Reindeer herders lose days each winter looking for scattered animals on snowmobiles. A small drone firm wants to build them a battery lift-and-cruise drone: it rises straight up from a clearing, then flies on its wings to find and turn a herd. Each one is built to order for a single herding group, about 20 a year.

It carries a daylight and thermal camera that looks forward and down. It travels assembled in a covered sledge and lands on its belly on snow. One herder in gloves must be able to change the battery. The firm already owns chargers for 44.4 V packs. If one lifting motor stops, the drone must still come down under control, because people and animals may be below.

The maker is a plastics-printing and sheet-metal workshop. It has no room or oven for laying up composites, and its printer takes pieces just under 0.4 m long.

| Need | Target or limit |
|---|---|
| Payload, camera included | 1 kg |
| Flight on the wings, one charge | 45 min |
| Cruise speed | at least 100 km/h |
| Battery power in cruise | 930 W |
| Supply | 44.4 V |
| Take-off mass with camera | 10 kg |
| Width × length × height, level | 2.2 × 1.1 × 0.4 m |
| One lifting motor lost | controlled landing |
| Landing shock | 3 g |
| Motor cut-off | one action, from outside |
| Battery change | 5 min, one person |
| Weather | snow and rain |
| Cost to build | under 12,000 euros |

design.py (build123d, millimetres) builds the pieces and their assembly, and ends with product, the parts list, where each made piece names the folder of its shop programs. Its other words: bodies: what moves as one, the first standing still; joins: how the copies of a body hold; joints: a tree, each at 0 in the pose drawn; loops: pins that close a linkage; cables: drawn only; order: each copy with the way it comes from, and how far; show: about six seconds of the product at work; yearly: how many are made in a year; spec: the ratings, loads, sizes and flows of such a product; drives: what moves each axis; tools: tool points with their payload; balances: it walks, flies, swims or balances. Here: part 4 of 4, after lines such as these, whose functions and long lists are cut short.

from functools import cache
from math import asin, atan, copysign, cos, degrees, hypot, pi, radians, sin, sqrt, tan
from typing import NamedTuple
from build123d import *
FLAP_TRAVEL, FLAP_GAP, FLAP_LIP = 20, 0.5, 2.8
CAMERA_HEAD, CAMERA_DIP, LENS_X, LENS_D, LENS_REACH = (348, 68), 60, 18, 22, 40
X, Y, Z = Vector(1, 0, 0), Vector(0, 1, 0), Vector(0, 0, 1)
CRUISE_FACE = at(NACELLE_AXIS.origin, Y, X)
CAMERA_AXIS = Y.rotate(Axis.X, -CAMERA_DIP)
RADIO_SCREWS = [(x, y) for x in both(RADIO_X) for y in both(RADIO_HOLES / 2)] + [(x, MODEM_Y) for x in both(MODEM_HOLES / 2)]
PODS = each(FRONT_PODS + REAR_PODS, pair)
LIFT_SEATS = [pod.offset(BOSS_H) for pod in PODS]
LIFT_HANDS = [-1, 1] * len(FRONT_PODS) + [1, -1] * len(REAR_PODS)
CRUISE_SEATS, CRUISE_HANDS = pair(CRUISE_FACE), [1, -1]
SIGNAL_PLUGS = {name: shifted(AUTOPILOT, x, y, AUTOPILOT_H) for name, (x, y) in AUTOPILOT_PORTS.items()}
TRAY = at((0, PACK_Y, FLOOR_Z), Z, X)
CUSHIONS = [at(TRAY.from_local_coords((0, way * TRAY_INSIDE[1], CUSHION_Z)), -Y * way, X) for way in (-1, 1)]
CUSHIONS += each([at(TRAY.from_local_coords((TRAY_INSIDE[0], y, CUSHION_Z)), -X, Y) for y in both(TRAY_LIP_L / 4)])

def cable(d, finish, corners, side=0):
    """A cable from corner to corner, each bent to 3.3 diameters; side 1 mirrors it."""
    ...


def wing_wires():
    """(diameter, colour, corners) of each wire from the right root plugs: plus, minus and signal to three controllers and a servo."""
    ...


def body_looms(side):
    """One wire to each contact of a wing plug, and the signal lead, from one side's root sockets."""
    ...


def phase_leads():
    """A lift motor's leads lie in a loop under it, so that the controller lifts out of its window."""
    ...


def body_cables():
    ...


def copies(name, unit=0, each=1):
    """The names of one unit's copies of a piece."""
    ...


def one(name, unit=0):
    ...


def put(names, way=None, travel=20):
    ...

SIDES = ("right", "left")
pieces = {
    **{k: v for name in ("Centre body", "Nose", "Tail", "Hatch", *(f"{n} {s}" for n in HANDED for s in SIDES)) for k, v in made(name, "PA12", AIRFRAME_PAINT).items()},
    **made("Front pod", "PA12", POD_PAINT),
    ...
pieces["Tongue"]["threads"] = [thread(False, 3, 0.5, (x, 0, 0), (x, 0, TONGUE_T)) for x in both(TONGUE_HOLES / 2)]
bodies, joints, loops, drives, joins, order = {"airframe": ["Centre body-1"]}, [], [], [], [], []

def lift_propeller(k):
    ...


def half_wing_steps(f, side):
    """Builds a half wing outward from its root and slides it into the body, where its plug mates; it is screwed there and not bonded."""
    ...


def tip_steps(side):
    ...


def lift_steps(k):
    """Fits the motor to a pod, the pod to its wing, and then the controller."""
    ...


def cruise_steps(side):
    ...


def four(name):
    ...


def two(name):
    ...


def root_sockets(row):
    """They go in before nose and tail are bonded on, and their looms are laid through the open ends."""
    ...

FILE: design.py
order += [
    put("Centre body-1"), put(copies("Floor insert", 0, 8), Z), put(four("Hatch insert"), Z, 40),
    {"group": "nose", "steps": [
        put("Nose-1"), *root_sockets(0), put(["Daylight window-1", "Thermal window-1"], CAMERA_AXIS), put("Pitot tube-1", Y, 80), put(four("Damper insert"), -Y, 150),
        *(put([*copies("Damper stud", k, 2), one("Damper rubber", k)], -Y, 160) for k in range(4)),
        put("Airspeed sensor-1", -Y, 160), put(two("Sensor screw"), -Y, 160),
        {"group": "camera", "steps": [put("Camera-1"), put("Camera plate-1", -Y), put(four("Camera screw"), -Y)]},
        put("@camera", -Y, 220), put(four("Damper nut"), -Y, 150),
    ]},
    put("@nose", Y),
    {"group": "tail", "steps": [
        put("Tail-1"), *root_sockets(1), put("Aerial-1", Z), {"put": ["Aerial nut-1"], "path": [[0, 0, -25], [0, 60, 0]]},
        put(two("Socket insert"), Z), put("Arming socket-1", Z, 35), put(two("Socket screw"), Z),
    ]},
    put("@tail", -Y),
    {"group": "battery tray", "steps": [put("Battery tray-1"), put("Battery pad-1", Z), *(put(one("Battery cushion", k), seat.z_dir) for k, seat in enumerate(CUSHIONS))]},
    {"put": ["@battery tray"], "path": [[0, 0, 20], [0, -40, 0], [0, 0, 160]]}, put(four("Tray screw"), Z, 180),
    {"group": "power board", "steps": [put("Power board-1"), put([*four("Wing socket"), *two("Loop terminal"), "Battery socket-1", "Signal header-1"], Z)]},
    put("@power board", Z, 170), put(two("Loop lug"), Z, 170), put(two("Terminal screw"), Z, 170), put(four("Standoff"), Z, 170),
    {"group": "avionics", "steps": [
        put("Avionics tray-1"), put([*four("Flight controller damper"), "Telemetry radio-1", "Control receiver-1", "Video modem-1"], Z), put(copies("Radio screw", 0, len(RADIO_SCREWS)), Z),
        put("Flight controller-1", Z), put(four("Flight controller screw"), Z),
    ]},
    put("@avionics", Z, 130), put(four("Avionics tray screw"), Z, 130),
    *(step for f in (0, 1) for side in (0, 1) for step in half_wing_steps(f, side)),
    *(step for side in (0, 1) for step in tip_steps(side)),
    *(step for k in range(len(PODS)) for step in lift_steps(k)),
    *(step for side in (0, 1) for step in cruise_steps(side)),
    put([*four("Wing plug"), "Signal plug-1", *copies("Lead plug", 0, len(SIGNAL_PLUGS))], Z, 160),
    {"put": ["Battery-1"], "path": [[0, 0, 20], [0, -25, 0], [0, 0, 160]]}, {"put": two("Battery strap"), "in_place": "threaded"}, put("Battery plug-1", Z, 150),
    put("Hatch gasket-1", Z, 60),
    {"group": "hatch", "steps": [put("Hatch-1"), put("Satellite receiver-1", -Z, 40), put(two("Receiver screw"), -Z, 40), put(four("Screw retainer"), -Z)]},
    put("@hatch", Z, 60), put(four("Hatch screw"), Z, 50),
    put([lift_propeller(k) for k in range(len(PODS))], Z), put(copies("Lift propeller nut", 0, len(PODS)), Z),
    put([f"Cruise propeller {side}-1" for side in SIDES], Y, 30), put(two("Cruise propeller nut"), Y),
    put("Arming plug-1", Z),
]
joins += [
    *([name, "Centre body-1", "glue"] for name in ("Nose-1", "Tail-1", "Hatch gasket-1")),
    # Inserts are knurled and melted in, here and in the wings and pods
    *([name, "Centre body-1", "press"] for name in copies("Floor insert", 0, 8) + four("Hatch insert")),
    *([name, "Nose-1", "press"] for name in four("Damper insert")),
    *([name, "Tail-1", "press"] for name in two("Socket insert")),
    *([name, "Nose-1", "glue"] for name in ("Daylight window-1", "Thermal window-1", "Pitot tube-1")),
    # Screwed down on a bed of sealant
    *([name, "Tail-1", "glue"] for name in ("Arming socket-1", "Aerial-1")),
    *([name, "Power board-1", "solder"] for name in (*four("Wing socket"), *two("Loop terminal"), "Battery socket-1", "Signal header-1")),
    *([name, "Hatch-1", "glue"] for name in four("Screw retainer")),
    *([*halves, "snap"] for halves in zip(four("Wing plug"), four("Wing socket"))),
    # These plugs, and those of controllers and servos, are held by their sprung contacts and pull out by hand
    *([f"{name} plug-1", f"{name} {half}-1", "press"] for name, half in (("Battery", "socket"), ("Arming", "socket"), ("Signal", "header"))),
    *([name, "Flight controller-1", "press"] for name in copies("Lead plug", 0, len(SIGNAL_PLUGS))),
    *([name, "Battery tray-1", "glue"] for name in ("Battery pad-1", *copies("Battery cushion", 0, len(CUSHIONS)))),
    *([name, "Battery-1", "tie"] for name in two("Battery strap")),
]

LIFT_JOINTS = [joint["name"] for joint in joints if " lift " in joint["name"]]


def flight(lift_turns, cruise_turns, front, rear, seconds):
    move = {name: 360 * lift_turns * hand for name, hand in zip(LIFT_JOINTS, LIFT_HANDS)}
    move |= {f"{side} cruise": 360 * cruise_turns * hand for side, hand in zip(SIDES, CRUISE_HANDS)}
    move |= {f"{row} {side} servo": angle for row, angles in (("front", front), ("rear", rear)) for side, angle in zip(SIDES, angles)}
    return {"move": move, "seconds": seconds, "steady": True}


product = {
    "name": "Box-wing lift-and-cruise drone",
    "yearly": 20,
    "pieces": pieces,
    "bodies": bodies,
    "joins": joins,
    "joints": joints,
    "loops": loops,
    "drives": drives,
    "balances": True,  # it flies; set down, it rests on its belly about 7 degrees nose up
    "tools": [{"on": "Camera plate-1", "at": [0, *CAMERA_HEAD], "payload_kg": 1}],  # the 0.3 kg camera counts toward it
    # 44.4 V rail: battery with its own fuse, 50 A in hover and 152 A with all twelve motors at peak -> battery plug -> power board -> arming plug, which cuts every drive
    # -> shunts -> a fuse for each motor -> four wing plugs -> root connectors. Battery and arming plugs bear 160 A for good; their 10 mm2 leads 90 A, and the peak for 30 s.
    # Each lift motor: 10 A at peak, a 15 A fuse, its own pair of pins and 1.3 mm2 wires, and its own 20 A controller. Plus, minus and signal share the feed plug, the three phases another.
    # Each cruise motor: 26 A at peak, a 30 A fuse, two pairs of pins, 2.5 mm2 wires in the wing, 30 A plugs and a 40 A controller. The motors are sensorless and brake electrically.
    # 8 V rail: regulator on the power board, 4 A -> the flight controller's servo rail -> four grey leads, each with three motor signals and a servo's -> root connectors -> servos.
    # The pitot heater takes up to 1.3 A from the same servo rail, and needs no output.
    # 5 V rail: regulator on the power board, 3 A -> video modem and camera, and by a diode the flight controller, which feeds satellite receiver, both radios and airspeed sensor.
    # These five, 1 A together, have a back-up regulator on the 8 V rail. The camera's lead goes to the video modem.
    # A wing's wires are drawn in while it is built. They end 40 longer than drawn, so that controllers and servos are plugged outside their windows
    "cables": [*(cable(*wire, side) for side in (0, 1) for wire in wing_wires()), *body_looms(0), *body_looms(1), *phase_leads(), *body_cables()],
    "order": order,
    "show": [
        flight(4, 0, (0, 0), (0, 0), 1.4),
        flight(7, 3, (FLAP_TRAVEL, -FLAP_TRAVEL), (-FLAP_TRAVEL, FLAP_TRAVEL), 1.2),
        flight(7, 6, (FLAP_TRAVEL, FLAP_TRAVEL), (FLAP_TRAVEL, FLAP_TRAVEL), 1),
        flight(7, 9, (-FLAP_TRAVEL, -FLAP_TRAVEL), (-FLAP_TRAVEL, -FLAP_TRAVEL), 1),
        flight(11, 10, (0, 0), (0, 0), 1.4),
    ],
    "spec": {
        "size": [2000, None, None], "grams": 10000, "volts": 44.4, "watts": 930, "run_hours": 0.75,
        # Full thrust on the outermost pods, of all three rotors of a front wing together and on a cruise mount, and the battery in a landing at 3 g
        "loads": [
            {"on": "Front pod-5", "newtons": 19, "way": [0, 0, 1], "at": list(LIFT_SEATS[4].origin)},
            {"on": "Rear pod-3", "newtons": 19, "way": [0, 0, 1], "at": list(LIFT_SEATS[8].origin)},
            {"on": "Front spar-1", "newtons": 3 * 19, "way": [0, 0, 1], "at": list(LIFT_SEATS[2].origin)},
            {"on": "Cruise mount-1", "newtons": 31, "way": [0, 1, 0], "at": list(CRUISE_FACE.origin)},
            {"on": "Battery tray-1", "newtons": 120, "way": [0, 0, -1], "at": list(TRAY.origin)},
        ],
    },
}
